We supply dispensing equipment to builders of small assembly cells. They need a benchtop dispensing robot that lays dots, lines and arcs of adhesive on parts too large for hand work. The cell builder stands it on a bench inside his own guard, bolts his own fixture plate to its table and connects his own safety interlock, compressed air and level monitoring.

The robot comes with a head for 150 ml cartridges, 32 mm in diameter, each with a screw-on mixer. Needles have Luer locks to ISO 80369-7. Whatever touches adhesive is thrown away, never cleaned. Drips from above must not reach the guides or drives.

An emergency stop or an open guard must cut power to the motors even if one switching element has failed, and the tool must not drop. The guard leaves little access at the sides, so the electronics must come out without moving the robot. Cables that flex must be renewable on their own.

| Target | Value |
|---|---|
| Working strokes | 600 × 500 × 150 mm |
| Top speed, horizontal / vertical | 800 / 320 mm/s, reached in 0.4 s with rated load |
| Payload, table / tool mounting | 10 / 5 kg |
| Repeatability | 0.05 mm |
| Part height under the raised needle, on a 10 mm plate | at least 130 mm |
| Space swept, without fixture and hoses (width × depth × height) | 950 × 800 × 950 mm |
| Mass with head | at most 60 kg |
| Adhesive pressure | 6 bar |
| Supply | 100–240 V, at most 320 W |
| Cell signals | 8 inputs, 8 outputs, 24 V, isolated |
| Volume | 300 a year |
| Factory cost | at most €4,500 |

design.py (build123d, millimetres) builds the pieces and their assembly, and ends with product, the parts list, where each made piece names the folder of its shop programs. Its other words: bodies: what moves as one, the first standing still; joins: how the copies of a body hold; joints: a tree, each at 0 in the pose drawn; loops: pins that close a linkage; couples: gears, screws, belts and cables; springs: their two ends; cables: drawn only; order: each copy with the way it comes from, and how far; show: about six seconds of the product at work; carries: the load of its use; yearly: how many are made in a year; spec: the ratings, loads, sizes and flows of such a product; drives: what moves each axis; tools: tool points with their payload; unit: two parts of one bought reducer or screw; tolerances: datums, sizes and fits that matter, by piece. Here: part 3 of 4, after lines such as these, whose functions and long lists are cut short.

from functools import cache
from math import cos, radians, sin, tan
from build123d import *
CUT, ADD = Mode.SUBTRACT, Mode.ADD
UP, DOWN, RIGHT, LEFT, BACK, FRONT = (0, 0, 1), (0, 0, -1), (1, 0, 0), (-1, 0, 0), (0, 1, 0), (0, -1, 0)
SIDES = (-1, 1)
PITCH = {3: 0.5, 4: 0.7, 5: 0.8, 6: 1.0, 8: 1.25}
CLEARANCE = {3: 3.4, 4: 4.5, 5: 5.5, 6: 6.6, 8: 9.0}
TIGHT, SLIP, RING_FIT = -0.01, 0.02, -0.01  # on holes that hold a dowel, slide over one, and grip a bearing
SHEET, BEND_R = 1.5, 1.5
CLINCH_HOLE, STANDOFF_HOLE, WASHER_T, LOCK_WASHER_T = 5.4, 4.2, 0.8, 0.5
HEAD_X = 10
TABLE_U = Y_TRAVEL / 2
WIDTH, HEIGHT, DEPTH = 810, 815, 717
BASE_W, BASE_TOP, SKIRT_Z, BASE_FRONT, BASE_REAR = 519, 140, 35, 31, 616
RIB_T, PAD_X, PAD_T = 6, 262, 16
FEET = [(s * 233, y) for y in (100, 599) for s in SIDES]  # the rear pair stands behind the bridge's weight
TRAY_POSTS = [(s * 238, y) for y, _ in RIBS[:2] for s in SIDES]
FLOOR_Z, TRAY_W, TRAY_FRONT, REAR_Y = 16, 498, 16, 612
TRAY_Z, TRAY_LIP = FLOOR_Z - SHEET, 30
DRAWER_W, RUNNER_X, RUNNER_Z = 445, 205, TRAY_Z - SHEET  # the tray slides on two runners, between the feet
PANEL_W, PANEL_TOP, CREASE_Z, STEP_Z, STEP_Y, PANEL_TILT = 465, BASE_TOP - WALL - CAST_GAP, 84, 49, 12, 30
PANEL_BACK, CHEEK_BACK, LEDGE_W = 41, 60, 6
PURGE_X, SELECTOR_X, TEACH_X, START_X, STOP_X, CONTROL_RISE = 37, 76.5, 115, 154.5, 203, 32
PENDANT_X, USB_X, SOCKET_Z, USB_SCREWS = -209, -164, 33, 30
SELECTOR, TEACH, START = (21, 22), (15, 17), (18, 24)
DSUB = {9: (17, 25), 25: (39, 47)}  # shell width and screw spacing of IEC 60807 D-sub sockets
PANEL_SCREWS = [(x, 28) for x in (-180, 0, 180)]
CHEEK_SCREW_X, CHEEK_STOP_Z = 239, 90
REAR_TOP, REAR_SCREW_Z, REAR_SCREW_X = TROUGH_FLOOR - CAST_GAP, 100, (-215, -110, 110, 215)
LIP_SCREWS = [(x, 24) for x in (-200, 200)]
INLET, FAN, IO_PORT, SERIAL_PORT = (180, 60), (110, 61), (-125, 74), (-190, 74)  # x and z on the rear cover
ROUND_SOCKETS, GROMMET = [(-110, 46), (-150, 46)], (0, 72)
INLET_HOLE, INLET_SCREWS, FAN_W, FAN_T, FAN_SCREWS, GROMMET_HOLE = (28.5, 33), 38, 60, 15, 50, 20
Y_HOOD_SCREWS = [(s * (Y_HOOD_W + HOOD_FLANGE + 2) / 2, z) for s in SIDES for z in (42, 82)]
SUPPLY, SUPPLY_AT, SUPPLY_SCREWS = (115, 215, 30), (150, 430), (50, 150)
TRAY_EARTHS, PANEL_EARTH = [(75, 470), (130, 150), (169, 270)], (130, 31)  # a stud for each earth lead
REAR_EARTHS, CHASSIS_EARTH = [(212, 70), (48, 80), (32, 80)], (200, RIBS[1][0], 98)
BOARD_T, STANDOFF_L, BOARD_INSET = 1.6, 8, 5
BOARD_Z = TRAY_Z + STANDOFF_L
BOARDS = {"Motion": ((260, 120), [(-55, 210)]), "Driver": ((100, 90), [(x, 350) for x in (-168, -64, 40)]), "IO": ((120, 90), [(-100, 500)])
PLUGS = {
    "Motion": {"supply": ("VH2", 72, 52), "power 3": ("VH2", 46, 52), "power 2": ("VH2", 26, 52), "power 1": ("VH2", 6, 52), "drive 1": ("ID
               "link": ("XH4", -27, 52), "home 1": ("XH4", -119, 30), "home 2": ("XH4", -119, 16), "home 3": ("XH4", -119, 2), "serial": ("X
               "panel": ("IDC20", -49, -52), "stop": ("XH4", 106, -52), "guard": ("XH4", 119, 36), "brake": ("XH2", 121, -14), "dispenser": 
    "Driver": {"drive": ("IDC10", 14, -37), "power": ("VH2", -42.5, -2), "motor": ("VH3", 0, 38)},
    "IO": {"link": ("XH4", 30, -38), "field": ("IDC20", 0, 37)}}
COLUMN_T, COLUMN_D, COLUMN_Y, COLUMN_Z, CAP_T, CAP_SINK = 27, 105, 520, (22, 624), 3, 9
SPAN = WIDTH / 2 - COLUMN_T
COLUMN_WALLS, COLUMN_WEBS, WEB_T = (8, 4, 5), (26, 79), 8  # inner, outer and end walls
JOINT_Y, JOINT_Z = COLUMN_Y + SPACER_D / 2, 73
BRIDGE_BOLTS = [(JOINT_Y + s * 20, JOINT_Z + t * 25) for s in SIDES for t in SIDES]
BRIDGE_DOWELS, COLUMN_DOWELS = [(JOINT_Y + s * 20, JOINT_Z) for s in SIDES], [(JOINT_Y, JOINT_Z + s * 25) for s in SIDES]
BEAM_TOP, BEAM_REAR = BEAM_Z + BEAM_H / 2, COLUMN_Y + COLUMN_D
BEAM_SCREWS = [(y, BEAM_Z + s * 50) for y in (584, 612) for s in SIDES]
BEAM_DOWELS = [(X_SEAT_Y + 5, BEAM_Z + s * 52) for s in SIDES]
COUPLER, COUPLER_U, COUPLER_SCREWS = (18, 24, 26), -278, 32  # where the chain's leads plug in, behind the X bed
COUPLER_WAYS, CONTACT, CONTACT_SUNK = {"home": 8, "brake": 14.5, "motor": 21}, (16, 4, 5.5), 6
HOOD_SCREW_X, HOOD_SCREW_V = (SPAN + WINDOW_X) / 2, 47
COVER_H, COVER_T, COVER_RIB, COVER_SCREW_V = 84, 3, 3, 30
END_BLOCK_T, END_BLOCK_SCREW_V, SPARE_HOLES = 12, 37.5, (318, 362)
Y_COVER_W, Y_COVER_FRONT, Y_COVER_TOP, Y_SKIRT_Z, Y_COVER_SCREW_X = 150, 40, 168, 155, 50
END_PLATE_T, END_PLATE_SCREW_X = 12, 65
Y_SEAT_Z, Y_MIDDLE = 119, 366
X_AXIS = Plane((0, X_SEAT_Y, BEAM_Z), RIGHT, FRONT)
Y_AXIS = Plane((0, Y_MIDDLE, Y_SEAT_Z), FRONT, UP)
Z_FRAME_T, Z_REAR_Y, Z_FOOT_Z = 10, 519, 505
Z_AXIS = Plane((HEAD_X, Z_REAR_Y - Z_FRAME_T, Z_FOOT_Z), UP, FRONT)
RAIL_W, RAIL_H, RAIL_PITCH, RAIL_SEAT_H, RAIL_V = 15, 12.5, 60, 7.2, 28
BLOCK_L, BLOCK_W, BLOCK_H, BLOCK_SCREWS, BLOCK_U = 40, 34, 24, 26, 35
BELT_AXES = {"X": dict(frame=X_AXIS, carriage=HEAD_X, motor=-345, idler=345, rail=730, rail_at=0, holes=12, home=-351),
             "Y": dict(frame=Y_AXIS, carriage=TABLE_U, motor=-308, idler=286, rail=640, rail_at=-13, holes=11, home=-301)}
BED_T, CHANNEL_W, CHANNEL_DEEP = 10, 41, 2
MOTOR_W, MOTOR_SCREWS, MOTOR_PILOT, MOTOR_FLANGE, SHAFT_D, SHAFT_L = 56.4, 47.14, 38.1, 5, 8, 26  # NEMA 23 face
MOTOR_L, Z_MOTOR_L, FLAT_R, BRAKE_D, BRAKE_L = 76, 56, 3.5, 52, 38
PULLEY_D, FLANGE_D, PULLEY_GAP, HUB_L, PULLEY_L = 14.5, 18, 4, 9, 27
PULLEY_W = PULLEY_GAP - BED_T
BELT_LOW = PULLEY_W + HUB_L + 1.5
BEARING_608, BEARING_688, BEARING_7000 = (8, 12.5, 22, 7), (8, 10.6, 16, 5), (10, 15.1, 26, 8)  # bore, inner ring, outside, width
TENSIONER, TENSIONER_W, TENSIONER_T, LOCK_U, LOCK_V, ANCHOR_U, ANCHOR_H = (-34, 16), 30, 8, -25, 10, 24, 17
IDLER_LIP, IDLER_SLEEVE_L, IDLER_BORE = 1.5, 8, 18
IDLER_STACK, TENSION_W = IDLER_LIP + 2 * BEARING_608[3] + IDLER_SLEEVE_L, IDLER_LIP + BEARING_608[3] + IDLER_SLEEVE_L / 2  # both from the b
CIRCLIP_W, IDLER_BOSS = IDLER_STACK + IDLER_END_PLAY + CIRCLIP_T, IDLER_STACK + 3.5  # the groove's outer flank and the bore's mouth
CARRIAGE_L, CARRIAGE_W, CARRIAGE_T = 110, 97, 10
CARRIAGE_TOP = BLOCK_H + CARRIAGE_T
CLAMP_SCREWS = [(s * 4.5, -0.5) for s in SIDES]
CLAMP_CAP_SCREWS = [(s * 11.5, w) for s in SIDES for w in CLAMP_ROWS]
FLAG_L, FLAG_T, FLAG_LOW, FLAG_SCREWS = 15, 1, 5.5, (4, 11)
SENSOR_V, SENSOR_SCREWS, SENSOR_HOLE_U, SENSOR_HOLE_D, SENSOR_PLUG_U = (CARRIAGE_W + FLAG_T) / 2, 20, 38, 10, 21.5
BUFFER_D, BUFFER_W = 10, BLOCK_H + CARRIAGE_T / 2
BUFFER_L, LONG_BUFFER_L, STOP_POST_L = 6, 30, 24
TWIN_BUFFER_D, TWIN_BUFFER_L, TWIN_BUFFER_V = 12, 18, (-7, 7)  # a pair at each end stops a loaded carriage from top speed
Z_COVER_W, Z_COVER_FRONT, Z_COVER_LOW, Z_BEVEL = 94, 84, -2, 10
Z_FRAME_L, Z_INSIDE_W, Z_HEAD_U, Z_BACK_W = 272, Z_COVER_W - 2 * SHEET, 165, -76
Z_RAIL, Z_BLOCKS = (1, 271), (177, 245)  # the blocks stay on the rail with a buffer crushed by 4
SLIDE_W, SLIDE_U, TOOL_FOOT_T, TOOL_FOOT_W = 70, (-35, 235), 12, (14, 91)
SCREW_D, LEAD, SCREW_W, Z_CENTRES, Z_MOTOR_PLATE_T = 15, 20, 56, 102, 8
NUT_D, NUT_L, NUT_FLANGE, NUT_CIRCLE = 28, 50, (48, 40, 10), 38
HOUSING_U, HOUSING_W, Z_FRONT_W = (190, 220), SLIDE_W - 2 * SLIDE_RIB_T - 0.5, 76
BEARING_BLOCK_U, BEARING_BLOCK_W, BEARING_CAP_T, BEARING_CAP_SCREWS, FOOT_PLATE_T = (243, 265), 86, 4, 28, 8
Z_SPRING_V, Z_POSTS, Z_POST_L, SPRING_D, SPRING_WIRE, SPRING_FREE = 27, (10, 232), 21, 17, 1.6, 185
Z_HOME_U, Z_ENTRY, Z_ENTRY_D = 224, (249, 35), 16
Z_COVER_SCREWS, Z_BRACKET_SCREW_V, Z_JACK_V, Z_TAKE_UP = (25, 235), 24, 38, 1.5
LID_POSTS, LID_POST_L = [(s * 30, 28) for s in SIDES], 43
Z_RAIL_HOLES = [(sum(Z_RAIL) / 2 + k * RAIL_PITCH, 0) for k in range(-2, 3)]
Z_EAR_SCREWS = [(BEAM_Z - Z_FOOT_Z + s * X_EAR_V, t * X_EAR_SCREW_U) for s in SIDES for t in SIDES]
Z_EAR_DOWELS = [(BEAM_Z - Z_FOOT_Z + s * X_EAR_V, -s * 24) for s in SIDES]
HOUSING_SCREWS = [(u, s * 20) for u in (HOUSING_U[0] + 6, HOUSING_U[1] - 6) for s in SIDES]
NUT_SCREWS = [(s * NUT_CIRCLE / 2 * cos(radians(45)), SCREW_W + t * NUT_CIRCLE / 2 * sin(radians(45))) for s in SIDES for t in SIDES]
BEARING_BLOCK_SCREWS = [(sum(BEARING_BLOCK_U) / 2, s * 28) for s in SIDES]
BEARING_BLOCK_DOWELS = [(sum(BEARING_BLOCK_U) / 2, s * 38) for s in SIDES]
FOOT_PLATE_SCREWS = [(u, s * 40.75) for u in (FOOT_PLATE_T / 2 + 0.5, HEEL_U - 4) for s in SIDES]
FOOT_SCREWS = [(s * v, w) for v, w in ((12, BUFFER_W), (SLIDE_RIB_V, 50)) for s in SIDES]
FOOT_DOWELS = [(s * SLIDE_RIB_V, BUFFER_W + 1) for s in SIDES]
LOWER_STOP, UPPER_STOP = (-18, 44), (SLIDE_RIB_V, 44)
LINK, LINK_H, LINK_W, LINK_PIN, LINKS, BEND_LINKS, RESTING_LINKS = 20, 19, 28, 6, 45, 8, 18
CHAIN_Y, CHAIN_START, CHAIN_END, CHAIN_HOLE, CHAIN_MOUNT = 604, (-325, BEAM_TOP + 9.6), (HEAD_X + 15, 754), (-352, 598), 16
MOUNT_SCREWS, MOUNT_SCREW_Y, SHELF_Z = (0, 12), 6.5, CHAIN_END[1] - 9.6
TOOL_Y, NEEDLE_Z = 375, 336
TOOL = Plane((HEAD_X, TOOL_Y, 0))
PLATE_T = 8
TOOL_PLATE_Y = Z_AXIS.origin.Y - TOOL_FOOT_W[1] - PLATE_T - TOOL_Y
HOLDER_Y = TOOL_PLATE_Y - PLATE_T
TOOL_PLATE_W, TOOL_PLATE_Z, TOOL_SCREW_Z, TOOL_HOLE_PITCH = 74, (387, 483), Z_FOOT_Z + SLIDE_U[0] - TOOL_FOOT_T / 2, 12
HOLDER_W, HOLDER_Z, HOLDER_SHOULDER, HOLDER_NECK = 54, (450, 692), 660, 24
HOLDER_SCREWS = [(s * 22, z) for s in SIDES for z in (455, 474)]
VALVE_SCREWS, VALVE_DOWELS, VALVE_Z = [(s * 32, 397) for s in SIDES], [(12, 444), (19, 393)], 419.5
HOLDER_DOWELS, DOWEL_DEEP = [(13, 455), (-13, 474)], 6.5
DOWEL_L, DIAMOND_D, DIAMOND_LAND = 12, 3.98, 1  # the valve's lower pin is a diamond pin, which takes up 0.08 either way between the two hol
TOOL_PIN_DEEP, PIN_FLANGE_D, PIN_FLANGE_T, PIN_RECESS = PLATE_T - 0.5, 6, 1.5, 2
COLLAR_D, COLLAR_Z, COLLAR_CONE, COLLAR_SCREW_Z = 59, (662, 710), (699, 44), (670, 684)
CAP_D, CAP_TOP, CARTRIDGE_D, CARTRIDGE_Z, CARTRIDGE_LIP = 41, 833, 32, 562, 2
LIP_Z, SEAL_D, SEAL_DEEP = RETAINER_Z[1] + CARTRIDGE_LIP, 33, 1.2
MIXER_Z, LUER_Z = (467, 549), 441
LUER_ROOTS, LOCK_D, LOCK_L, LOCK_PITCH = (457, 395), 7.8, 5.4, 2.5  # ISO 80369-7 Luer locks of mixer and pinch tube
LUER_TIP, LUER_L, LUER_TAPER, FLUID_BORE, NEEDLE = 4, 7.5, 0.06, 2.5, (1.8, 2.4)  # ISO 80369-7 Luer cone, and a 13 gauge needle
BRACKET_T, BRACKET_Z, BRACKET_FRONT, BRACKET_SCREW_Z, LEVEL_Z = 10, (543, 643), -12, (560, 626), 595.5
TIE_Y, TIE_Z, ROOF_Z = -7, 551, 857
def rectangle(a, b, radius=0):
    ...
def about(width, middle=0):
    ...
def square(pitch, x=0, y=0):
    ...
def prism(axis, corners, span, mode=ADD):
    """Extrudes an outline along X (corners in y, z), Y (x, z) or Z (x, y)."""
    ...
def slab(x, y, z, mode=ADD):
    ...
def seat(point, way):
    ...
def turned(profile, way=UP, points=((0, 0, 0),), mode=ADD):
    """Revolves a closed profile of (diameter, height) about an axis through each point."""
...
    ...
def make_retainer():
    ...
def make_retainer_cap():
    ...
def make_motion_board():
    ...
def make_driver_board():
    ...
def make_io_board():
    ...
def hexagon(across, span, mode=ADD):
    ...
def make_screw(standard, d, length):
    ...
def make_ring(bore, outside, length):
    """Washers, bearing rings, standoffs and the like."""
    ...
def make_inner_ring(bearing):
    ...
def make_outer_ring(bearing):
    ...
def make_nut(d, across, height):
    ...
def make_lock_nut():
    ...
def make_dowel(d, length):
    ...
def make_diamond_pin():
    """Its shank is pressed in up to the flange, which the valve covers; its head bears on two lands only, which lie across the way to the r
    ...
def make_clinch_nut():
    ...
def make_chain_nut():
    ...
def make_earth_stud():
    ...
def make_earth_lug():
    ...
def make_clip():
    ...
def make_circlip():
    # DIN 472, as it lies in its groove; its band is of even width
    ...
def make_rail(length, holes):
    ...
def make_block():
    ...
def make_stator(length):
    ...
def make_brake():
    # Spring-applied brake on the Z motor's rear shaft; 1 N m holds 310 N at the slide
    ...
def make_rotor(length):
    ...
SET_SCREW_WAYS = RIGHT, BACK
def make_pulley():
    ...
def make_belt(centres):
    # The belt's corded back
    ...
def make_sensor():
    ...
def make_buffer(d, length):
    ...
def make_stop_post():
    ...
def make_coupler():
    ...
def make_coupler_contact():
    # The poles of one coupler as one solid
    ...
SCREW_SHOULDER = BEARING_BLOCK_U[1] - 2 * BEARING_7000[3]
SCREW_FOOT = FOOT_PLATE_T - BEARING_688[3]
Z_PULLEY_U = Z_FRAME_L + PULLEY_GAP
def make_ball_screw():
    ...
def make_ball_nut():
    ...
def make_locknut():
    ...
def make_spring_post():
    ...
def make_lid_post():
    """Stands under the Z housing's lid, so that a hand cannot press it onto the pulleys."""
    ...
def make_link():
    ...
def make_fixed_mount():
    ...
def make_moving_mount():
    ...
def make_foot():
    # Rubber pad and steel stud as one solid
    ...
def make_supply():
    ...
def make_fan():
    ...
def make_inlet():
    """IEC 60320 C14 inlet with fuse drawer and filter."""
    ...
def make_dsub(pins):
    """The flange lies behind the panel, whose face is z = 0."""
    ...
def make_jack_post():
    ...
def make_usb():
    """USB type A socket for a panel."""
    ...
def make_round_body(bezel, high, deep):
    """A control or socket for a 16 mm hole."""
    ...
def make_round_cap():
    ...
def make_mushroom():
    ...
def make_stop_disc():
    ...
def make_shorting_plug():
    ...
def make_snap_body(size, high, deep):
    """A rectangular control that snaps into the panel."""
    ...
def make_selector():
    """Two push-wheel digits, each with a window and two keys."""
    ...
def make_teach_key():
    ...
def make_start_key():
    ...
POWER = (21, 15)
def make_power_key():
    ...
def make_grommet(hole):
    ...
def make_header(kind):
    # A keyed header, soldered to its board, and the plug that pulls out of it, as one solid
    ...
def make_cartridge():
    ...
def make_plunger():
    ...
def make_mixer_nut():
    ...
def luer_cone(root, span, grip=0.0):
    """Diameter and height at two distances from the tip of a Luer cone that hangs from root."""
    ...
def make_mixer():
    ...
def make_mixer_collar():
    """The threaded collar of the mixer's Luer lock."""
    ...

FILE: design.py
def luer_socket(root):
    """A threaded Luer lock hub, from its floor up its cone and down its thread."""
    return [*luer_cone(root, (-1, LUER_L - 1), 0.04), (LOCK_D, root - 1), (LOCK_D, root - LOCK_L - 0.6)]


TUBE_D, TUBE_TOP, TUBE_COLLAR = 5, LUER_Z + 6, (10, LUER_ROOTS[1] - LOCK_L, LUER_ROOTS[1] + 2)  # the collar's diameter and ends


def make_luer():
    """The pinch tube's upper end, which screws into the mixer's collar."""
    root = LUER_ROOTS[0]
    with BuildPart() as luer:
        turned([(FLUID_BORE, TUBE_TOP), (FLUID_BORE, root - LUER_L - 1), *luer_socket(root), (10.5, root - LOCK_L - 0.6), (10.5, LUER_Z), (TUBE_D, LUER_Z), (TUBE_D, TUBE_TOP)])
    return luer.part


def make_pinch_tube():
    root, (outside, low, high) = LUER_ROOTS[1], TUBE_COLLAR
    with BuildPart() as tube:
        turned([(FLUID_BORE, root - LUER_L), *luer_cone(root, (0, LUER_L)), (LOCK_D, root), (LOCK_D, low), (outside, low), (outside, high), (TUBE_D, high), (TUBE_D, TUBE_TOP), (FLUID_BORE, TUBE_TOP)])
    return tube.part


def make_needle_hub():
    root, low = LUER_ROOTS[1], TOOL_PLATE_Z[0]
    with BuildPart() as hub:
        turned([(NEEDLE[0], root - LUER_L - 2), *luer_socket(root), (6, root - LOCK_L - 0.6), (6, low - 6), (4, low - 11), (NEEDLE[0], low - 11)])
    return hub.part


GUIDE_X, GUIDE_Z, GATE_Y = (-25, 14), (TOOL_PLATE_Z[0], TOOL_PLATE_Z[0] + 15), (-11, -7)
KNOB_AT, GATE_PIVOT, GATE_SCREW = (-17.5, GATE_Y[0], sum(GUIDE_Z) / 2), (10, GUIDE_Z[0] + 3.5), (0, sum(GUIDE_Z) / 2)
CYLINDER_SCREW = (-21, -5, VALVE_Z + 23)


def open_slot(width, z):
    """A slot round the tube's axis that is open to the front."""
    prism("Z", [(-width / 2, GATE_Y[0]), (width / 2, GATE_Y[0]), (width / 2, width / 2, width / 2), (-width / 2, width / 2, width / 2)], z, CUT)


def make_valve():
    """Base and air cylinder of the pinch tube valve. The tube slides in from the front: a fork bears its upper hub, and the guide holds its collar both ways."""
    outside, low, high = TUBE_COLLAR
    with BuildPart() as valve:
        prism("Y", rectangle(about(TOOL_PLATE_W), (GUIDE_Z[0], HOLDER_Z[0] - 1), 2), (HOLDER_Y, TOOL_PLATE_Y))
        prism("Z", rectangle((-27, -10), (-13, HOLDER_Y + 3), 2), (GUIDE_Z[1], CYLINDER_SCREW[2]))
        slab(GUIDE_X, (GATE_Y[1], HOLDER_Y), GUIDE_Z)
        slab((-10, 7), (-6, HOLDER_Y), (LUER_Z - 4, LUER_Z))
        slab((5, 20), (13, HOLDER_Y), about(20, VALVE_Z))
        for s in SIDES:
            slab((-10, -2.5), (-9, HOLDER_Y), about(8, VALVE_Z + s * 8.5))
        open_slot(TUBE_D, (high, LUER_Z))
        open_slot(outside, (low, high + 0.1))
        open_slot(LOCK_D + 0.4, (GUIDE_Z[0], low))
        rod(31, (2.5, 20), RIGHT, [(0, 0, VALVE_Z)], CUT)
        drilled(CLEARANCE[4], PLATE_T, FRONT, at_y(HOLDER_Y, VALVE_SCREWS))
        drilled(4 + SLIP, PLATE_T, FRONT, at_y(HOLDER_Y, VALVE_DOWELS))
        rod(8.05, (-20, -2.5), RIGHT, [(0, 0, VALVE_Z)], CUT)
        rod(5, (-27, -20), RIGHT, [(0, 0, VALVE_Z)], CUT)
        rod(6, (12, 24), BACK, [(12.5, 0, VALVE_Z)], CUT)
        drilled(4, 14, FRONT, [KNOB_AT])
        drilled(3, 8, FRONT, at_y(GATE_Y[1], [GATE_PIVOT]))
        drilled(3, 8, UP, [CYLINDER_SCREW])
    return valve.part


def make_valve_gate():
    """Shuts the guide, under the knob."""
    with BuildPart() as gate:
        prism("Y", rectangle(GUIDE_X, (GUIDE_Z[0], GUIDE_Z[1] - 0.2), 2), GATE_Y)
        for d, at in ((CLEARANCE[4], KNOB_AT[::2]), (CLEARANCE[3], GATE_PIVOT), (3, GATE_SCREW)):
            drilled(d, GATE_Y[1] - GATE_Y[0], FRONT, at_y(GATE_Y[0], [at]))
    return gate.part


def make_valve_housing():
    with BuildPart() as housing:
        turned([(0, 2.5), (34, 2.5), (34, 4), (31, 4), (31, 22), (23, 25), (21, 29), (14, 31), (12, 35), (4, 35), (4, 22), (0, 22)], RIGHT, [(0, 0, VALVE_Z)])
        rod(6, (10, 24), BACK, [(12.5, 0, VALVE_Z)])
    return housing.part


def make_valve_adjuster():
    with BuildPart() as adjuster:
        turned([(0, 25), (4, 25), (4, 45), (7, 46), (9, 50), (18, 51.5), (18, 54.5), (15, 55.5), (0, 55.5)], RIGHT, [(0, 0, VALVE_Z)])
    return adjuster.part


def make_valve_piston():
    with BuildPart() as piston:
        rod(8, (-20, -2.5), RIGHT, [(0, 0, VALVE_Z)])
    return piston.part


def make_valve_knob():
    with BuildPart() as knob:
        turned([(0, -12), (4, -12), (4, 0), (7, 0), (7, 3), (19, 3), (19, 11, 1.5), (0, 11)], FRONT, [KNOB_AT])
    return knob.part


def make_valve_barb():
    with BuildPart() as barb:
        turned([(2, 22), (5, 22), (5, 27), (6, 27), (6, 31), (3.5, 31), (3.5, 34), (4.5, 34), (3, 38), (2, 38)], LEFT, [(0, 0, VALVE_Z)])
    return barb.part


def make_elbow_stud():
    with BuildPart() as stud:
        rod(5, (-4.5, 0))
        hexagon(8, (0, 4))
        rod(2.5, (-4.5, 4), mode=CUT)
    return stud.part


def make_elbow():
    """Push-in elbow, which swivels on its M5 stud."""
    with BuildPart() as elbow:
        turned([(0, 4), (9, 4), (9, 14.5, 3), (0, 14.5)])
        rod(9, (0, 21), LEFT, [(0, 0, 10)])
        rod(2.5, (4, 10), mode=CUT)
        rod(4, (0, 21), LEFT, [(0, 0, 10)], CUT)
    return elbow.part


def make_level_sensor():
    with BuildPart() as sensor:
        turned([(0, CARTRIDGE_D / 2 + 0.5), (8, CARTRIDGE_D / 2 + 0.5), (8, 70), (12, 70), (12, 80), (0, 80)])
        with BuildSketch(Plane.XY.offset(70)):
            with PolarLocations(6, 16):
                Circle(0.5)
        extrude(amount=7, mode=CUT)
    return sensor.part


def make_level_plug():
    with BuildPart() as plug:
        turned([(0, 80), (10.5, 80), (10.5, 100), (8, 111), (0, 111)])
    return plug.part


def make_cable_tie():
    """Binds the sensor's lead and the valve's air tube to the sensor bracket."""
    x, y = (BRACKET_X - 8, BRACKET_X + BRACKET_T + 1.1), (-25, TIE_Y + 0.5)
    with BuildPart() as tie:
        prism("Z", rectangle(x, y, 1.5), about(2.5, TIE_Z))
        prism("Z", rectangle((x[0] + 1, x[1] - 1), (y[0] + 1, y[1] - 1), 0.5), about(2.5, TIE_Z), CUT)
        slab((x[0] - 4, x[0]), about(4.5, -17), about(4.5, TIE_Z))
        prism("Y", [(x[0] - 4, TIE_Z - 1.2), (x[0] - 4, TIE_Z + 1.2), (x[0] - 21, TIE_Z - 1.8), (x[0] - 21, TIE_Z - 3.6)], about(1, -17))
    return tie.part


def make_o_ring():
    with BuildPart() as ring:
        Torus(15.75, 0.75)
    return ring.part


# The chain's shape


def chain_pins(turns):
    """Place and heading of each link, and of the pin at the chain's end."""
    (x, z), heading, pins = CHAIN_START, 0, []
    for turn in turns:
        heading += turn
        pins.append((x, z, heading))
        x, z = x + LINK * cos(radians(heading)), z + LINK * sin(radians(heading))
    return pins + [(x, z, heading)]


@cache
def chain_turns(shift):
    """The angle at each link's rear pin with the carriage shifted so far: flat, an even bend, and a straight run to the carriage."""

    def turns(start, angle):
        return [angle / BEND_LINKS * max(0, min(k + 0.5, start + BEND_LINKS) - max(k - 0.5, start)) for k in range(LINKS)]

    start, angle = 27 + shift / LINK / 2, 176
    for _ in range(400):
        x, z, _ = chain_pins(turns(start, angle))[-1]
        start += (CHAIN_END[0] + shift - x) / LINK / 4
        angle -= (CHAIN_END[1] - z) / 12
    return turns(start, angle)


PINS = chain_pins(chain_turns(0))
MOVING_LINKS = range(RESTING_LINKS, LINKS)


# Where the copies stand


def on(frame, way, points):
    return [frame.location * seat(p, way) for p in points]


WORLD = Plane.XY
X_CARRIAGE, Y_CARRIAGE = along(X_AXIS, HEAD_X), along(Y_AXIS, TABLE_U)
CARRIAGES = {"X": X_CARRIAGE, "Y": Y_CARRIAGE}
MOTORS = {n: a["frame"].location * Pos(a["motor"], 0, -BED_T) for n, a in BELT_AXES.items()}
MOTORS["Z"] = Z_AXIS.location * Location(Plane((Z_FRAME_L, 0, Z_MOTOR_W), BACK, RIGHT))
BALL_SCREW = Z_AXIS.location * Location(Plane((0, 0, SCREW_W), BACK, RIGHT))
PULLEYS = [MOTORS[n] * Pos(0, 0, PULLEY_GAP) for n in "XYZ"] + [BALL_SCREW * Pos(0, 0, Z_PULLEY_U)]
IDLERS = [a["frame"].location * Pos(a["idler"], 0, 0) for a in BELT_AXES.values()]
IDLER_PULLEYS = [p * Pos(0, 0, PULLEY_W) for p in IDLERS]
IDLER_BEARINGS = [p * Pos(0, 0, w) for p in IDLERS for w in IDLER_BEARING_W]
SCREW_BEARINGS = [BALL_SCREW * Pos(0, 0, SCREW_SHOULDER + k * BEARING_7000[3]) for k in (0, 1)]
BOARD_PLACES = {name: [Pos(x, y, BOARD_Z) for x, y in places] for name, (_, places) in BOARDS.items()}
DSUBS = [(along(LOWER_FACE, PENDANT_X), 9), (rear(*SERIAL_PORT), 9), (rear(*IO_PORT), 25)]
ROUND_PARTS = [along(SLOPE, PURGE_X), along(SLOPE, STOP_X), *[rear(*p) for p in ROUND_SOCKETS]]
CAPS = [Pos(SPAN, COLUMN_Y + COLUMN_D / 2, COLUMN_Z[1]), Pos(-SPAN, COLUMN_Y + COLUMN_D / 2, COLUMN_Z[1]) * Rot(0, 0, 180)]
BEAM_REAR_FACE = [X_AXIS.location * Pos(s * HOOD_SCREW_X, 0, BEAM_BACK) * Rot(180, 0, 0) for s in SIDES]
COUPLER_PLACE = X_AXIS.location * Pos(COUPLER_U, 0, -BED_T) * Rot(180, 0, 0)
EARTH_POINTS = [*[Pos(*at, FLOOR_Z) * Rot(0, 0, a) for at, a in zip(TRAY_EARTHS, (180, 180, 0))], Pos(*PANEL_EARTH, FLOOR_Z + SHEET), *[Location(Plane(at, LEFT, FRONT)) for at in at_y(REAR_Y, REAR_EARTHS)]]
EARTH_LUGS = EARTH_POINTS + [Location(Plane(CHASSIS_EARTH, LEFT, DOWN))]
LUG_STACK = Pos(0, 0, WASHER_T + LOCK_WASHER_T)
BOLT_X = SPAN + COLUMN_WALLS[0]
SOCKET, BUTTON = "ISO4762", "ISO7380"
RECESSED = CARRIAGE_TOP - 4.5


def both_sides(x, points):
    return [seat((s * x, y, z), (s, 0, 0)) for s in SIDES for y, z in points]


def headers(kind):
    return [place * Pos(x, y, BOARD_T) for name, places in BOARD_PLACES.items() for place in places for k, x, y in PLUGS[name].values() if k == kind]


def set_screws(pulleys, radius):
    return "ISO4026", 3, 5, [p * seat(Vector(way) * (radius + 5) + (0, 0, HUB_L / 2), way) for p in pulleys for way in SET_SCREW_WAYS]

def belt_axis_screws(n):
    a, carriage = BELT_AXES[n], CARRIAGES[n]
    frame = a["frame"]
    return {f"{n} rail screw": (SOCKET, 4, 16, on(frame, UP, at_z(RAIL_SEAT_H, rail_holes(n)))),
            f"{n} motor screw": (SOCKET, 4, 12, on(frame, DOWN, at_z(-BED_T - MOTOR_FLANGE, square(MOTOR_SCREWS, a["motor"])))),
            f"{n} lock screw": (SOCKET, 4, 16, on(frame, DOWN, [(a["idler"] + LOCK_U, s * LOCK_V, -BED_T - TENSIONER_T - WASHER_T) for s in SIDES])),
            f"{n} anchor screw": (SOCKET, 4, 25, on(frame, DOWN, [(a["idler"] + ANCHOR_U, s * LOCK_V, -BED_T - ANCHOR_H) for s in SIDES])),
            f"{n} tension screw": (SOCKET, 4, 18, on(frame, RIGHT, [(a["idler"] + ANCHOR_U + TENSIONER_T / 2, 0, -BED_T - TENSION_W)])),
            f"{n} sensor screw": (BUTTON, 3, 8, on(frame, UP, at_z(3, sensor_holes(a["home"], SENSOR_V)))),
            f"{n} carriage screw": (SOCKET, 4, 10, on(carriage, UP, at_z(RECESSED, block_holes(BLOCKS)))),
            f"{n} clamp screw": (SOCKET, 4, 12, on(carriage, UP, at_z(RECESSED, CLAMP_SCREWS))),
            f"{n} cap screw": (SOCKET, 3, 10, on(carriage, FRONT, at_y(CLAMP_CAP_V, CLAMP_CAP_SCREWS))),
            f"{n} flag screw": (BUTTON, 3, 5, on(carriage, BACK, [(u - CARRIAGE_L / 2, CARRIAGE_W / 2 + FLAG_T, BUFFER_W) for u in FLAG_SCREWS]))}


SLOT_SCREWS = "X lock screw", "Y lock screw", "Bracket screw"  # these bear on washers
# Standard, thread, length and places of all screws. Those of the drives and carriages go in with medium-strength threadlocker.
SCREWS = {
    **belt_axis_screws("X"), **belt_axis_screws("Y"),
    "Set screw": set_screws(PULLEYS, FLAT_R), "Idler set screw": set_screws(IDLER_PULLEYS, PIN_NOSE / 2),
    "End plate screw": (SOCKET, 4, 16, on(WORLD, UP, at_z(BASE_TOP + 10, END_PLATE_SCREWS))),
    "Y cover screw": (BUTTON, 4, 8, on(WORLD, UP, at_z(Y_COVER_TOP, Y_COVER_SCREWS))),
    "Bridge bolt": (SOCKET, 8, 140, both_sides(BOLT_X, BRIDGE_BOLTS)),
    "Beam screw": (SOCKET, 6, 20, both_sides(BOLT_X, BEAM_SCREWS)),
    "Column cap screw": ("ISO10642", 4, 8, [p * Pos(x, y - COLUMN_D / 2, CAP_T) for p in CAPS for x, y in CAP_SCREWS]),
    "End block screw": (SOCKET, 4, 20, on(X_AXIS, UP, at_z(12, END_BLOCK_SCREWS))),
    "Beam cover screw": (BUTTON, 4, 10, on(X_AXIS, UP, at_z(COVER_W + COVER_T, COVER_SCREWS))),
    "X hood screw": (BUTTON, 4, 8, on(X_AXIS, DOWN, at_z(BEAM_BACK - SHEET, HOOD_SCREWS))),
    "Coupler screw": (BUTTON, 3, 8, on(X_AXIS, DOWN, at_z(-BED_T - 3, COUPLER_HOLES))),
    "Chain screw": (BUTTON, 3, 6, on(WORLD, UP, at_z(BEAM_TOP + 1.5, CHAIN_SCREWS))),
    "Shelf screw": (BUTTON, 3, 5, on(WORLD, UP, at_z(SHELF_Z + 1.5, SHELF_SCREWS))),
    "Z rail screw": (SOCKET, 4, 16, on(Z_AXIS, UP, at_z(RAIL_SEAT_H, Z_RAIL_HOLES))),
    "Z sensor screw": (BUTTON, 3, 8, on(Z_AXIS, UP, at_z(3, sensor_holes(Z_HOME_U, Z_SENSOR_V)))),
    "Z frame screw": (SOCKET, 4, 12, on(Z_AXIS, UP, at_z(-4.5, Z_EAR_SCREWS))),
    "Bearing block screw": (SOCKET, 5, 16, on(Z_AXIS, DOWN, at_z(5.2 - Z_FRAME_T, BEARING_BLOCK_SCREWS))),
    "Bearing cap screw": (SOCKET, 3, 10, on(Z_AXIS, RIGHT, at_x(BEARING_BLOCK_U[1] + BEARING_CAP_T, CAP_HOLES))),
    "Foot plate screw": (SOCKET, 3, 12, on(Z_AXIS, DOWN, at_z(3.5 - Z_FRAME_T, FOOT_PLATE_SCREWS))),
    "Z motor screw": (SOCKET, 4, 12, on(Z_AXIS, LEFT, at_x(Z_FRAME_L - MOTOR_FLANGE, square(MOTOR_SCREWS, 0, Z_MOTOR_W)))),
    "Bracket screw": (SOCKET, 4, 16, on(Z_AXIS, RIGHT, [(Z_PLATE_TOP + WASHER_T, s * Z_BRACKET_SCREW_V, -Z_FRAME_T / 2) for s in SIDES])),
    "Jack screw": ("ISO4026", 4, 12, on(Z_AXIS, DOWN, [(Z_FRAME_L - 4, s * Z_JACK_V, -Z_FRAME_T - 12) for s in SIDES])),
    "Z back screw": (BUTTON, 3, 6, on(Z_AXIS, DOWN, [(Z_FRAME_L + Z_MOTOR_PLATE_T / 2, s * Z_JACK_V, Z_BACK_W - SHEET) for s in SIDES])),
    "Z cover screw": (BUTTON, 3, 6, [p for s in SIDES for p in on(Z_AXIS, (0, s, 0), [(u, s * Z_COVER_W / 2, -Z_FRAME_T / 2) for u in Z_COVER_SCREWS])]),
    "Slide screw": (SOCKET, 4, 10, on(Z_AXIS, UP, at_z(RECESSED, Z_BLOCK_HOLES))),
    "Z flag screw": (BUTTON, 3, 5, on(Z_AXIS, FRONT, [(SLIDE_U[1] - u, -SLIDE_W / 2 - FLAG_T, BUFFER_W) for u in FLAG_SCREWS])),
    "Housing screw": (SOCKET, 4, 50, on(Z_AXIS, UP, at_z(Z_FRONT_W, HOUSING_SCREWS))),
    "Nut screw": (SOCKET, 5, 20, on(Z_AXIS, RIGHT, at_x(HOUSING_U[1] + NUT_FLANGE[2], NUT_SCREWS))),
    "Tool foot screw": (SOCKET, 5, 16, on(Z_AXIS, LEFT, at_x(SLIDE_U[0] - TOOL_FOOT_T + 5.5, FOOT_SCREWS))),
    "Tool plate screw": (SOCKET, 4, 12, on(TOOL, FRONT, at_y(TOOL_PLATE_Y + 4.5, TOOL_SCREWS))),
    "Holder screw": (BUTTON, 4, 16, on(TOOL, FRONT, at_y(HOLDER_Y, HOLDER_SCREWS))),
    "Valve screw": (SOCKET, 4, 16, on(TOOL, FRONT, at_y(HOLDER_Y, VALVE_SCREWS))),
    "Gate pivot screw": (SOCKET, 3, 10, on(TOOL, FRONT, at_y(GATE_Y[0], [GATE_PIVOT]))),
    "Gate screw": (BUTTON, 3, 6, on(TOOL, FRONT, at_y(GATE_Y[0], [GATE_SCREW]))),
    "Cylinder screw": (SOCKET, 3, 6, on(TOOL, UP, [CYLINDER_SCREW])),
    "Collar screw": (SOCKET, 4, 8, on(TOOL, BACK, [(0, TOOL_PLATE_Y - COLLAR_RECESS, z) for z in COLLAR_SCREW_Z])),
    "Sensor bracket screw": (SOCKET, 4, 14, on(TOOL, LEFT, [(BRACKET_X + 4.5, HOLDER_Y + PLATE_T / 2, z) for z in BRACKET_SCREW_Z])),
    "Board screw": ("ISO7380", 3, 6, on(WORLD, UP, at_z(BOARD_Z + BOARD_T, STANDOFFS))),
    "Supply screw": (BUTTON, 4, 5, on(WORLD, DOWN, at_z(TRAY_Z, TRAY_SUPPLY_HOLES))),
    "Panel screw": (BUTTON, 4, 8, on(WORLD, DOWN, at_z(TRAY_Z, PANEL_SCREWS + TRAY_CHEEK_HOLES))),
    "Runner screw": (BUTTON, 4, 10, on(WORLD, DOWN, at_z(RUNNER_Z, TRAY_POSTS))),
    "Tray screw": (BUTTON, 4, 8, on(WORLD, BACK, at_y(REAR_Y + SHEET, LIP_SCREWS))),
    "USB screw": (BUTTON, 3, 6, on(WORLD, FRONT, [(USB_X + s * USB_SCREWS / 2, STEP_Y, SOCKET_Z) for s in SIDES])),
    "Rear screw": (BUTTON, 4, 8, on(WORLD, BACK, at_y(REAR_Y + SHEET, [(x, REAR_SCREW_Z) for x in REAR_SCREW_X]))),
    "Fan screw": (BUTTON, 4, 25, on(WORLD, BACK, at_y(REAR_Y + SHEET, square(FAN_SCREWS, *FAN)))),
    "Inlet screw": (BUTTON, 3, 8, on(rear(*INLET), UP, [(s * INLET_SCREWS / 2, 0, 3) for s in SIDES])),
    "Earth screw": (BUTTON, 4, 8, [EARTH_LUGS[-1] * LUG_STACK]),
    "Y hood screw": (BUTTON, 4, 6, on(WORLD, BACK, at_y(REAR_Y + 2 * SHEET, Y_HOOD_SCREWS))),
}


def screws(name):
    standard, d, length, places = SCREWS[name]
    return [p * make_screw(standard, d, length) for p in places]


def stand(piece, places):
    return [p * piece for p in places]


Y_STOP_POSTS, Z_STOP_POST = on(WORLD, FRONT, [(v, DEPTH - END_PLATE_T, Y_SEAT_Z + BUFFER_W) for v in TWIN_BUFFER_V]), on(Z_AXIS, RIGHT, at_x(FOOT_PLATE_T, [LOWER_STOP]))[0]
BUFFERS = [*on(Z_AXIS, LEFT, at_x(BEARING_BLOCK_U[0], [UPPER_STOP])), Z_STOP_POST * Pos(0, 0, STOP_POST_L)]
TWIN_BUFFERS = [*[p for s in SIDES for p in on(X_AXIS, (-s, 0, 0), [(s * (SPAN - END_BLOCK_T), v, BUFFER_W) for v in TWIN_BUFFER_V])],
                *on(WORLD, BACK, [(v, Y_COVER_FRONT + END_PLATE_T, Y_SEAT_Z + BUFFER_W) for v in TWIN_BUFFER_V]), *[p * Pos(0, 0, STOP_POST_L) for p in Y_STOP_POSTS]]
LONG_BUFFERS = on(WORLD, BACK, [(s * CHEEK_SCREW_X, CHEEK_BACK, CHEEK_STOP_Z) for s in SIDES])
CLINCH_NUTS = on(WORLD, UP, at_z(FLOOR_Z + SHEET, PANEL_SCREWS)) + on(WORLD, FRONT, at_y(REAR_Y - SHEET, LIP_SCREWS) + at_y(REAR_Y, Y_HOOD_SCREWS))
DOWELS = [*both_sides(SPAN - DOWEL_DEEP, BEAM_DOWELS), *on(Z_AXIS, UP, at_z(-Z_FRAME_T - DOWEL_DEEP, Z_EAR_DOWELS) + at_z(-6, BEARING_BLOCK_DOWELS)), *on(Z_AXIS, LEFT, at_x(SLIDE_U[0] + DOWEL_DEEP, FOOT_DOWELS)),
          *on(TOOL, FRONT, at_y(TOOL_PLATE_Y + PLATE_T + DOWEL_DEEP, TOOL_DOWELS) + at_y(TOOL_PLATE_Y + TOOL_PIN_DEEP, HOLDER_DOWELS + VALVE_DOWELS[:1]))]
VALVE_PINS = [Vector(p) for p in at_y(TOOL_PLATE_Y + TOOL_PIN_DEEP, VALVE_DOWELS)]
DIAMOND_PIN = TOOL.location * Location(Plane(VALVE_PINS[1], VALVE_PINS[0] - VALVE_PINS[1], FRONT))

# The ways of the head's two air tubes and of its sensor's lead, as far as they hang below the guard's roof
VALVE_TUBE = [(HEAD_X - 36, TOOL_Y, VALVE_Z), (-46, 372, 430), (-55, 368, 457), (-52, 364, 484), (-38, 359, 529), (-31, 357, 569), (-52, 354, 609), (-106, 358, 639), (-172, 366, 679), (-206, 372, 736), (-217, 375, 808), (-212, 375, ROOF_Z)]
CAP_TUBE = [(HEAD_X - 19, TOOL_Y, CAP_TOP + 10), (-43, 372, 835), (-79, 368, 815), (-102, 388, 797), (-77, 408, 799), (-38, 408, 830), (-23, 408, ROOF_Z)]
LEVEL_LEAD = [(HEAD_X - 111, TOOL_Y, LEVEL_Z), (-133, 375, 584), (-154, 372, 548), (-145, 368, 523), (-111, 362, 511), (-64, 355, 524), (-25, 353, 551), (15, 352, 596), (41, 355, 655), (49, 362, 709), (41, 368, 781), (32, 355, 830), (27, 352, ROOF_Z)]


def way_at(points, k):
    before, here, after = [Vector(p) for p in points[k - 1:k + 2]]
    return ((here - before).normalized() + (after - here).normalized()).normalized()


MARKER_L = 16
MARKERS = [seat(LEVEL_LEAD[k], way_at(LEVEL_LEAD, k)) * Pos(0, 0, -MARKER_L / 2) for k in (2, 10)]


if __name__ == "__main__":
    x_axis, y_axis, z_axis, tool = X_AXIS.location, Y_AXIS.location, Z_AXIS.location, TOOL.location
    carriages = [X_CARRIAGE.location, Y_CARRIAGE.location]
    X, Y = BELT_AXES["X"], BELT_AXES["Y"]
    assembly = Compound(children=[
        make_chassis(),  # Chassis-1
        make_tray(),  # Tray-1
        make_left_runner(),  # Left runner-1
        make_right_runner(),  # Right runner-1
        make_front_panel(),  # Front panel-1
        make_left_cheek(),  # Left cheek-1
        make_right_cheek(),  # Right cheek-1
        make_rear_cover(),  # Rear cover-1
        make_y_hood(),  # Y hood-1
        make_y_cover(),  # Y cover-1
        *stand(make_y_end_plate(), [Pos(0, y, BASE_TOP) * Rot(0, 0, a) for y, a in zip(END_PLATE_Y, (0, 180))]),  # Y end plate
        Y_CARRIAGE.location * make_y_carriage(),  # Y carriage-1
        *stand(make_spacer(), [Pos(s * (SPAN + PAD_X) / 2, JOINT_Y, 0) * Rot(0, 0, 90 - s * 90) for s in SIDES]),  # Spacer
        Pos(-SPAN, COLUMN_Y, 0) * make_left_column(),  # Left column-1
        Pos(SPAN, COLUMN_Y, 0) * make_right_column(),  # Right column-1
        *stand(make_column_cap(), CAPS),  # Column cap
        x_axis * make_beam(),  # Beam-1
        x_axis * Pos(0, 0, COVER_W) * make_beam_cover(),  # Beam cover-1
        *stand(make_x_end_block(), [x_axis * Rot(0, 0, a) * Pos(END_BLOCK_U, 0, 0) for a in (180, 0)]),  # X end block
        X_CARRIAGE.location * make_x_carriage(),  # X carriage-1
        BEAM_REAR_FACE[0] * make_x_hood(),  # X hood-1
        BEAM_REAR_FACE[1] * make_tensioner_lid(),  # Tensioner lid-1
        *stand(make_clamp_block(), carriages),  # Clamp block
        *stand(make_clamp_cap(), carriages),  # Clamp cap
        *stand(make_tensioner(), [p * Pos(0, 0, -BED_T) for p in IDLERS]),  # Tensioner
        *stand(make_tension_anchor(), [p * Pos(ANCHOR_U, 0, -BED_T) for p in IDLERS]),  # Tension anchor
        *stand(make_idler_pin(), IDLERS),  # Idler pin
        *stand(make_flag(), [p * Pos(-CARRIAGE_L / 2, CARRIAGE_W / 2, 0) for p in carriages] + [z_axis * Pos(SLIDE_U[1], -SLIDE_W / 2, 0) * Rot(0, 0, 180)]),  # Flag
        z_axis * make_z_frame(),  # Z frame-1
        z_axis * make_z_slide(),  # Z slide-1
        z_axis * make_nut_housing(),  # Nut housing-1
        z_axis * make_bearing_block(),  # Bearing block-1
        BALL_SCREW * Pos(0, 0, BEARING_BLOCK_U[1]) * make_bearing_cap(),  # Bearing cap-1
        z_axis * make_foot_plate(),  # Foot plate-1
        z_axis * make_motor_bracket(),  # Motor bracket-1
        z_axis * make_z_cover(),  # Z cover-1
        z_axis * make_z_back(),  # Z back-1
        z_axis * Location(Plane((SPRING_ENDS[0], Z_SPRING_V, BLOCK_H / 2), BACK, RIGHT)) * make_spring(),  # Spring-1
        z_axis * make_tool_foot(),  # Tool foot-1
        tool * make_tool_plate(),  # Tool plate-1
        tool * make_holder_plate(),  # Holder plate-1
        tool * make_sensor_bracket(),  # Sensor bracket-1
        tool * make_collar(),  # Collar-1
        tool * make_retainer(),  # Retainer-1
        tool * make_retainer_cap(),  # Retainer cap-1
        *stand(make_motion_board(), BOARD_PLACES["Motion"]),  # Motion board
        *stand(make_driver_board(), BOARD_PLACES["Driver"]),  # Driver board
        *stand(make_io_board(), BOARD_PLACES["IO"]),  # IO board
        *stand(make_rail(X["rail"], X["holes"]), [x_axis * Pos(X["rail_at"], s * RAIL_V, 0) for s in SIDES]),  # X rail
        *stand(make_block(), [X_CARRIAGE.location * Pos(u, v, 0) for u, v in BLOCKS]),  # X block
        *stand(make_rail(Y["rail"], Y["holes"]), [y_axis * Pos(Y["rail_at"], s * RAIL_V, 0) for s in SIDES]),  # Y rail
        *stand(make_block(), [Y_CARRIAGE.location * Pos(u, v, 0) for u, v in BLOCKS]),  # Y block
        z_axis * Pos(sum(Z_RAIL) / 2, 0, 0) * make_rail(Z_RAIL[1] - Z_RAIL[0], len(Z_RAIL_HOLES)),  # Z rail-1
        *stand(make_block(), [z_axis * Pos(u, 0, 0) for u in Z_BLOCKS]),  # Z block
        *stand(make_stator(MOTOR_L), [MOTORS["X"], MOTORS["Y"]]),  # Stator
        *stand(make_rotor(MOTOR_L), [MOTORS["X"], MOTORS["Y"]]),  # Rotor
        MOTORS["Z"] * make_stator(Z_MOTOR_L),  # Z stator-1
        MOTORS["Z"] * make_rotor(Z_MOTOR_L),  # Z rotor-1
        MOTORS["Z"] * make_brake(),  # Z brake-1
        *stand(make_pulley(), PULLEYS),  # Pulley
        *stand(make_pulley(), IDLER_PULLEYS),  # Idler
        x_axis * Pos(X["motor"], 0, BELT_LOW) * make_belt(X["idler"] - X["motor"]),  # X belt-1
        y_axis * Pos(Y["motor"], 0, BELT_LOW) * make_belt(Y["idler"] - Y["motor"]),  # Y belt-1
        PULLEYS[2] * Pos(0, 0, BELT_LOW - PULLEY_W) * Rot(0, 0, 90) * make_belt(Z_CENTRES),  # Z belt-1
        *stand(make_inner_ring(BEARING_608), IDLER_BEARINGS),  # Idler inner ring
        *stand(make_outer_ring(BEARING_608), IDLER_BEARINGS),  # Idler outer ring
        *stand(make_ring(8.2, 12, IDLER_SLEEVE_L), [p * Pos(0, 0, IDLER_BEARING_W[0] - IDLER_SLEEVE_L) for p in IDLERS]),  # Idler sleeve
        *stand(make_clip(), [p * Pos(0, 0, CLIP_W) for p in IDLERS]),  # Clip
        *stand(make_circlip(), [p * Pos(0, 0, -BED_T - CIRCLIP_W) for p in IDLERS]),  # Circlip
        BALL_SCREW * make_ball_screw(),  # Ball screw-1
        BALL_SCREW * Pos(0, 0, HOUSING_U[1]) * Rot(0, 0, 90) * make_ball_nut(),  # Ball nut-1
        *stand(make_inner_ring(BEARING_7000), SCREW_BEARINGS),  # Thrust inner ring
        *stand(make_outer_ring(BEARING_7000), SCREW_BEARINGS),  # Thrust outer ring
        BALL_SCREW * Pos(0, 0, SCREW_FOOT) * make_inner_ring(BEARING_688),  # Foot inner ring-1
        BALL_SCREW * Pos(0, 0, SCREW_FOOT) * make_outer_ring(BEARING_688),  # Foot outer ring-1
        BALL_SCREW * Pos(0, 0, BEARING_BLOCK_U[1]) * make_locknut(),  # Locknut-1
        *stand(make_spring_post(), on(Z_AXIS, UP, [(Z_POSTS[1], Z_SPRING_V, 0)]) + on(Z_AXIS, DOWN, [(Z_POSTS[0], Z_SPRING_V, BLOCK_H)])),  # Spring post
        *stand(make_lid_post(), on(Z_AXIS, RIGHT, at_x(BLOCK_TOP, LID_POSTS))),  # Lid post
        *stand(make_sensor(), [a["frame"].location * Pos(a["home"], SENSOR_V, 0) for a in (X, Y)] + [z_axis * Pos(Z_HOME_U, Z_SENSOR_V, 0) * Rot(0, 0, 180)]),  # Home sensor
        COUPLER_PLACE * make_coupler(),  # Coupler-1
        *stand(make_coupler_contact(), [COUPLER_PLACE * Pos(0, 0, z) for z in COUPLER_WAYS.values()]),  # Coupler contact
        *stand(make_stop_post(), [*Y_STOP_POSTS, Z_STOP_POST]),  # Stop post
        *stand(make_buffer(BUFFER_D, BUFFER_L), BUFFERS),  # Buffer
        *stand(make_buffer(TWIN_BUFFER_D, TWIN_BUFFER_L), TWIN_BUFFERS),  # Twin buffer
        *stand(make_buffer(BUFFER_D, LONG_BUFFER_L), LONG_BUFFERS),  # Long buffer
        Pos(CHAIN_START[0] - LINK, CHAIN_Y, CHAIN_START[1]) * make_fixed_mount(),  # Fixed chain mount-1
        Pos(CHAIN_END[0], CHAIN_Y, CHAIN_END[1]) * make_moving_mount(),  # Moving chain mount-1
        *stand(make_link(), [Pos(x, CHAIN_Y, z) * Rot(0, -heading, 0) for x, z, heading in PINS[:-1]]),  # Chain link
        *stand(make_foot(), [Pos(x, y, 0) for x, y in FEET]),  # Foot
        Pos(*SUPPLY_AT, FLOOR_Z) * make_supply(),  # Power supply-1
        rear(*FAN).location * Pos(0, 0, -SHEET) * make_fan(),  # Fan-1
        rear(*INLET).location * make_inlet(),  # Mains inlet-1
        rear(*GROMMET).location * make_grommet(GROMMET_HOLE),  # Grommet-1
        z_axis * seat((*Z_ENTRY, Z_BACK_W - SHEET), DOWN) * make_grommet(Z_ENTRY_D),  # Z grommet-1
        *stand(make_dsub(9), [p.location for p, pins in DSUBS if pins == 9]),  # Serial socket
        rear(*IO_PORT).location * make_dsub(25),  # IO socket-1
        *stand(make_jack_post(), [p.location * Pos(s * DSUB[pins][1] / 2, 0, 0) for p, pins in DSUBS for s in SIDES]),  # Jack post
        along(LOWER_FACE, USB_X).location * make_usb(),  # USB socket-1
        ROUND_PARTS[2].location * make_round_body(19, 6, 16),  # Dispenser socket-1
        ROUND_PARTS[3].location * make_round_body(18, 6, 16),  # Guard socket-1
        ROUND_PARTS[3].location * make_shorting_plug(),  # Shorting plug-1
        ROUND_PARTS[0].location * make_round_body(18, 6, 26),  # Purge button-1
        ROUND_PARTS[0].location * make_round_cap(),  # Purge cap-1
        ROUND_PARTS[1].location * make_round_body(20, 9, 32),  # Stop button-1
        ROUND_PARTS[1].location * make_mushroom(),  # Stop mushroom-1
        ROUND_PARTS[1].location * make_stop_disc(),  # Stop disc-1
        *stand(make_nut(16, 19, 3), [p.location * Pos(0, 0, -SHEET - 3) for p in ROUND_PARTS]),  # Panel nut
        along(SLOPE, SELECTOR_X).location * make_selector(),  # Program selector-1
        along(SLOPE, TEACH_X).location * make_snap_body(TEACH, 2, 14),  # Teach switch-1
        along(SLOPE, TEACH_X).location * make_teach_key(),  # Teach key-1
        along(SLOPE, START_X).location * make_snap_body(START, 7, 22),  # Start button-1
        along(SLOPE, START_X).location * make_start_key(),  # Start key-1
        along(LOWER_FACE, STOP_X).location * make_snap_body(POWER, 2, 17),  # Power switch-1
        along(LOWER_FACE, STOP_X).location * make_power_key(),  # Power key-1

        *stand(make_header("VH2"), headers("VH2")),  # VH2 plug
        *stand(make_header("VH3"), headers("VH3")),  # VH3 plug
        *stand(make_header("PH2"), headers("PH2")),  # PH2 plug
        *stand(make_header("XH2"), headers("XH2")),  # XH2 plug
        *stand(make_header("XH3"), headers("XH3")),  # XH3 plug
        *stand(make_header("XH4"), headers("XH4")),  # XH4 plug
        *stand(make_header("IDC10"), headers("IDC10")),  # IDC10 plug
        *stand(make_header("IDC20"), headers("IDC20")),  # IDC20 plug
        *stand(make_ring(3, STANDOFF_HOLE, STANDOFF_L), [Pos(x, y, TRAY_Z) for x, y in STANDOFFS]),  # Standoff
        *stand(make_clinch_nut(), CLINCH_NUTS),  # Clinch nut
        *stand(make_chain_nut(), on(WORLD, DOWN, at_z(SHELF_Z - SHEET, SHELF_SCREWS))),  # Shelf nut
        *stand(make_nut(3, 5.5, 2.4), on(rear(*INLET), DOWN, [(s * INLET_SCREWS / 2, 0, -SHEET) for s in SIDES])),  # Inlet nut
        *stand(make_earth_stud(), [p * Pos(0, 0, -SHEET) for p in EARTH_POINTS]),  # Earth stud
        *stand(make_earth_lug(), EARTH_LUGS),  # Earth lug
        *stand(make_ring(4.3, 8, LOCK_WASHER_T), [p * Pos(0, 0, WASHER_T) for p in EARTH_LUGS]),  # Lock washer
        *stand(make_nut(4, 7, 3.2), [p * LUG_STACK for p in EARTH_POINTS]),  # Earth nut
        *stand(make_lock_nut(), on(WORLD, FRONT, at_y(REAR_Y - FAN_T, square(FAN_SCREWS, *FAN)))),  # Fan nut
        *stand(make_ring(4.3, 9, WASHER_T), [p * Pos(0, 0, -WASHER_T) for name in SLOT_SCREWS for p in SCREWS[name][3]]),  # Washer
        *stand(make_dowel(6, 16), both_sides(PAD_X - 8, BRIDGE_DOWELS) + both_sides(SPAN - 8.5, COLUMN_DOWELS)),  # Bridge dowel
        *stand(make_dowel(4, DOWEL_L), DOWELS),  # Dowel
        DIAMOND_PIN * make_diamond_pin(),  # Diamond pin-1
        tool * make_cartridge(),  # Cartridge-1
        tool * make_plunger(),  # Cartridge plunger-1
        tool * Pos(0, 0, LIP_Z + SEAL_DEEP / 2) * make_o_ring(),  # Cap seal-1
        tool * make_mixer_nut(),  # Mixer nut-1
        tool * make_mixer(),  # Mixer-1
        tool * make_mixer_collar(),  # Mixer collar-1
        tool * make_luer(),  # Luer adapter-1
        tool * make_pinch_tube(),  # Pinch tube-1
        tool * make_needle_hub(),  # Needle hub-1
        tool * Pos(0, 0, NEEDLE_Z) * make_ring(*NEEDLE, TOOL_PLATE_Z[0] - 11 - NEEDLE_Z),  # Needle-1
        tool * make_valve(),  # Valve body-1
        tool * make_valve_housing(),  # Valve housing-1
        tool * make_valve_adjuster(),  # Valve adjuster-1
        tool * make_valve_piston(),  # Valve piston-1
        tool * make_valve_gate(),  # Valve gate-1
        tool * make_valve_knob(),  # Valve knob-1
        tool * make_valve_barb(),  # Valve barb-1
        tool * Pos(0, 0, CAP_TOP) * make_elbow_stud(),  # Elbow stud-1
        tool * Pos(0, 0, CAP_TOP) * make_elbow(),  # Air elbow-1
        tool * seat((0, 0, LEVEL_Z), LEFT) * make_level_sensor(),  # Level sensor-1
        tool * seat((0, 0, LEVEL_Z), LEFT) * make_level_plug(),  # Level plug-1
        *stand(make_nut(8, 13, 4), on(TOOL, LEFT, [(BRACKET_X, 0, LEVEL_Z)]) + on(TOOL, RIGHT, [(-HOLDER_W / 2, 0, LEVEL_Z)])),  # Level nut
        *stand(make_ring(4.5, 7.5, MARKER_L), MARKERS),  # Marker sleeve
        tool * make_cable_tie(),  # Cable tie-1
        *screws("X rail screw"),  # X rail screw
        *screws("X motor screw"),  # X motor screw
        *screws("X lock screw"),  # X lock screw
        *screws("X anchor screw"),  # X anchor screw
        *screws("X tension screw"),  # X tension screw
        *screws("X sensor screw"),  # X sensor screw
        *screws("X carriage screw"),  # X carriage screw
        *screws("X clamp screw"),  # X clamp screw
        *screws("X cap screw"),  # X cap screw
        *screws("X flag screw"),  # X flag screw
        *screws("Y rail screw"),  # Y rail screw
        *screws("Y motor screw"),  # Y motor screw
        *screws("Y lock screw"),  # Y lock screw
        *screws("Y anchor screw"),  # Y anchor screw
        *screws("Y tension screw"),  # Y tension screw
        *screws("Y sensor screw"),  # Y sensor screw
        *screws("Y carriage screw"),  # Y carriage screw
        *screws("Y clamp screw"),  # Y clamp screw
        *screws("Y cap screw"),  # Y cap screw
        *screws("Y flag screw"),  # Y flag screw
        *screws("Set screw"),  # Set screw
        *screws("Idler set screw"),  # Idler set screw
        *screws("End plate screw"),  # End plate screw
        *screws("Y cover screw"),  # Y cover screw
        *screws("Bridge bolt"),  # Bridge bolt
        *screws("Beam screw"),  # Beam screw
        *screws("Column cap screw"),  # Column cap screw
        *screws("End block screw"),  # End block screw
        *screws("Beam cover screw"),  # Beam cover screw
        *screws("X hood screw"),  # X hood screw
        *screws("Coupler screw"),  # Coupler screw
        *screws("Chain screw"),  # Chain screw
        *screws("Shelf screw"),  # Shelf screw
        *screws("Z rail screw"),  # Z rail screw
        *screws("Z sensor screw"),  # Z sensor screw
        *screws("Z frame screw"),  # Z frame screw
        *screws("Bearing block screw"),  # Bearing block screw
        *screws("Bearing cap screw"),  # Bearing cap screw
        *screws("Foot plate screw"),  # Foot plate screw
        *screws("Z motor screw"),  # Z motor screw
        *screws("Bracket screw"),  # Bracket screw
        *screws("Jack screw"),  # Jack screw
        *screws("Z back screw"),  # Z back screw
        *screws("Z cover screw"),  # Z cover screw
        *screws("Slide screw"),  # Slide screw
        *screws("Z flag screw"),  # Z flag screw
        *screws("Housing screw"),  # Housing screw
        *screws("Nut screw"),  # Nut screw
        *screws("Tool foot screw"),  # Tool foot screw
        *screws("Tool plate screw"),  # Tool plate screw
        *screws("Holder screw"),  # Holder screw
        *screws("Valve screw"),  # Valve screw
        *screws("Gate pivot screw"),  # Gate pivot screw
        *screws("Gate screw"),  # Gate screw
        *screws("Cylinder screw"),  # Cylinder screw
        *screws("Collar screw"),  # Collar screw
        *screws("Sensor bracket screw"),  # Sensor bracket screw
        *screws("Board screw"),  # Board screw
        *screws("Supply screw"),  # Supply screw
        *screws("Panel screw"),  # Panel screw
        *screws("Runner screw"),  # Runner screw
        *screws("Tray screw"),  # Tray screw
        *screws("USB screw"),  # USB screw
        *screws("Rear screw"),  # Rear screw
        *screws("Fan screw"),  # Fan screw
        *screws("Inlet screw"),  # Inlet screw
        *screws("Earth screw"),  # Earth screw
        *screws("Y hood screw"),  # Y hood screw
    ])


# The product


def every(name, *numbers):
    """Copies of a piece by their numbers; all of them, if it is a screw."""
    return [f"{name}-{k}" for k in numbers or range(1, len(SCREWS[name][3]) + 1)]


def first(name, count, after=0):
    return every(name, *range(after + 1, after + count + 1))


def single(*names):
    return [f"{name}-1" for name in names]


def all_screws(*names):
    return [copy for name in names for copy in every(name)]


def spot(point):
    return [round(v, 3) for v in Vector(point)]


def heading(place):
    return spot(Plane(place).z_dir)


def made(material, finish, *names):
    return {name: {"folder": name.lower().replace(" ", "_"), "material": material, "finish": finish} for name in names}


def thread(male, d, start, end, pitch=None):
    return {"male": male, "d": d, "pitch": pitch or PITCH[d], "from": list(start), "to": list(end)}


def holes(d, points, depth):
    return [thread(False, d, p, (p[0], p[1], p[2] - depth)) for p in points]


def bought(name, material, finish, grams=None, threads=None):
    return {"bought": name, "material": material, "finish": finish, **({"grams": grams} if grams else {}), **({"threads": threads} if threads else {})}


ALUMINIUM, EXTRUSION, STEEL_SHEET = "aluminium 6061-T6", "aluminium 6063-T6", "steel DC01"
WHITE, SILVER, BLACK, BLUE, ZINC = "#f1f2f0 paint", "#c9cccd anodised", "#1d1d1f anodised", "#0b6fd0 anodised", "zinc steel"
HARD, BLACK_PLASTIC, WHITE_PLASTIC = "bearing steel 100Cr6", "#1b1b1d plastic", "#f0efe8 plastic"
MOTOR, Z_MOTOR = "three-phase stepper motor 57 mm, 1.2 deg, 1.5 Nm, 24 V 5.8 A", "three-phase stepper motor 57 mm, 1.2 deg, 1.0 Nm, 24 V 3.5 A, with power-off brake 1 Nm, 24 V 6 W"
BALL_SCREW_SET, CHAIN, VALVE = "ball screw 15 x 20 with preloaded flanged nut, ends machined", "cable chain 19 x 28, pitch 20, with end brackets", "air-operated pinch tube valve, 6 bar"
THRUST_PAIR, ROUND_THREAD = "7000 angular-contact ball bearing, matched and preloaded in pairs", [thread(True, 16, (0, 0, 0), (0, 0, -12), 1)]
PURGE, STOP = "push button 16 mm, 24 V 1 A", "emergency stop switch 16 mm, two normally closed contacts, 24 V 3 A"
TEACH_SWITCH, START_BUTTON, POWER_SWITCH = "snap-in rocker switch, 24 V 1 A", "snap-in push button, 24 V 1 A", "snap-in mains rocker switch, two poles, 250 V 6 A"
GUIDES = {"X": BELT_AXES["X"]["rail"], "Y": BELT_AXES["Y"]["rail"], "Z": Z_RAIL[1] - Z_RAIL[0]}
KNOB_THREAD = [(KNOB_AT[0], y, KNOB_AT[2]) for y in (GATE_Y[1], GATE_Y[1] + 8)]
BARB_THREAD, ADJUSTER_THREAD = [[(x, 0, VALVE_Z) for x in span] for span in ((-27, -22), (25, 35))]
PLUG_THREAD, NOZZLE_THREAD = ((0, 0, 1), (0, 0, 6), 1), ((0, 0, MIXER_Z[1] + 3), (0, 0, CARTRIDGE_Z), 1.5)
CABLE_COUPLER = "keyed cable coupler with screw foot, 3 + 2 + 3 ways, 5 A"
STUD = [thread(True, 4, (0, 0, 0), (0, 0, -5))]
PULLEY_THREADS = [thread(False, 3, *[(way[0] * d / 2, way[1] * d / 2, HUB_L / 2) for d in (SHAFT_D, FLANGE_D)]) for way in SET_SCREW_WAYS]
MIXER, PINCH_TUBE, DISPENSING_NEEDLE, ELBOW = "static mixer nozzle with Luer lock", "pinch tube with Luer lock ends", "dispensing needle, 13 gauge, with Luer lock", "push-in elbow M5 for 4 mm tube"
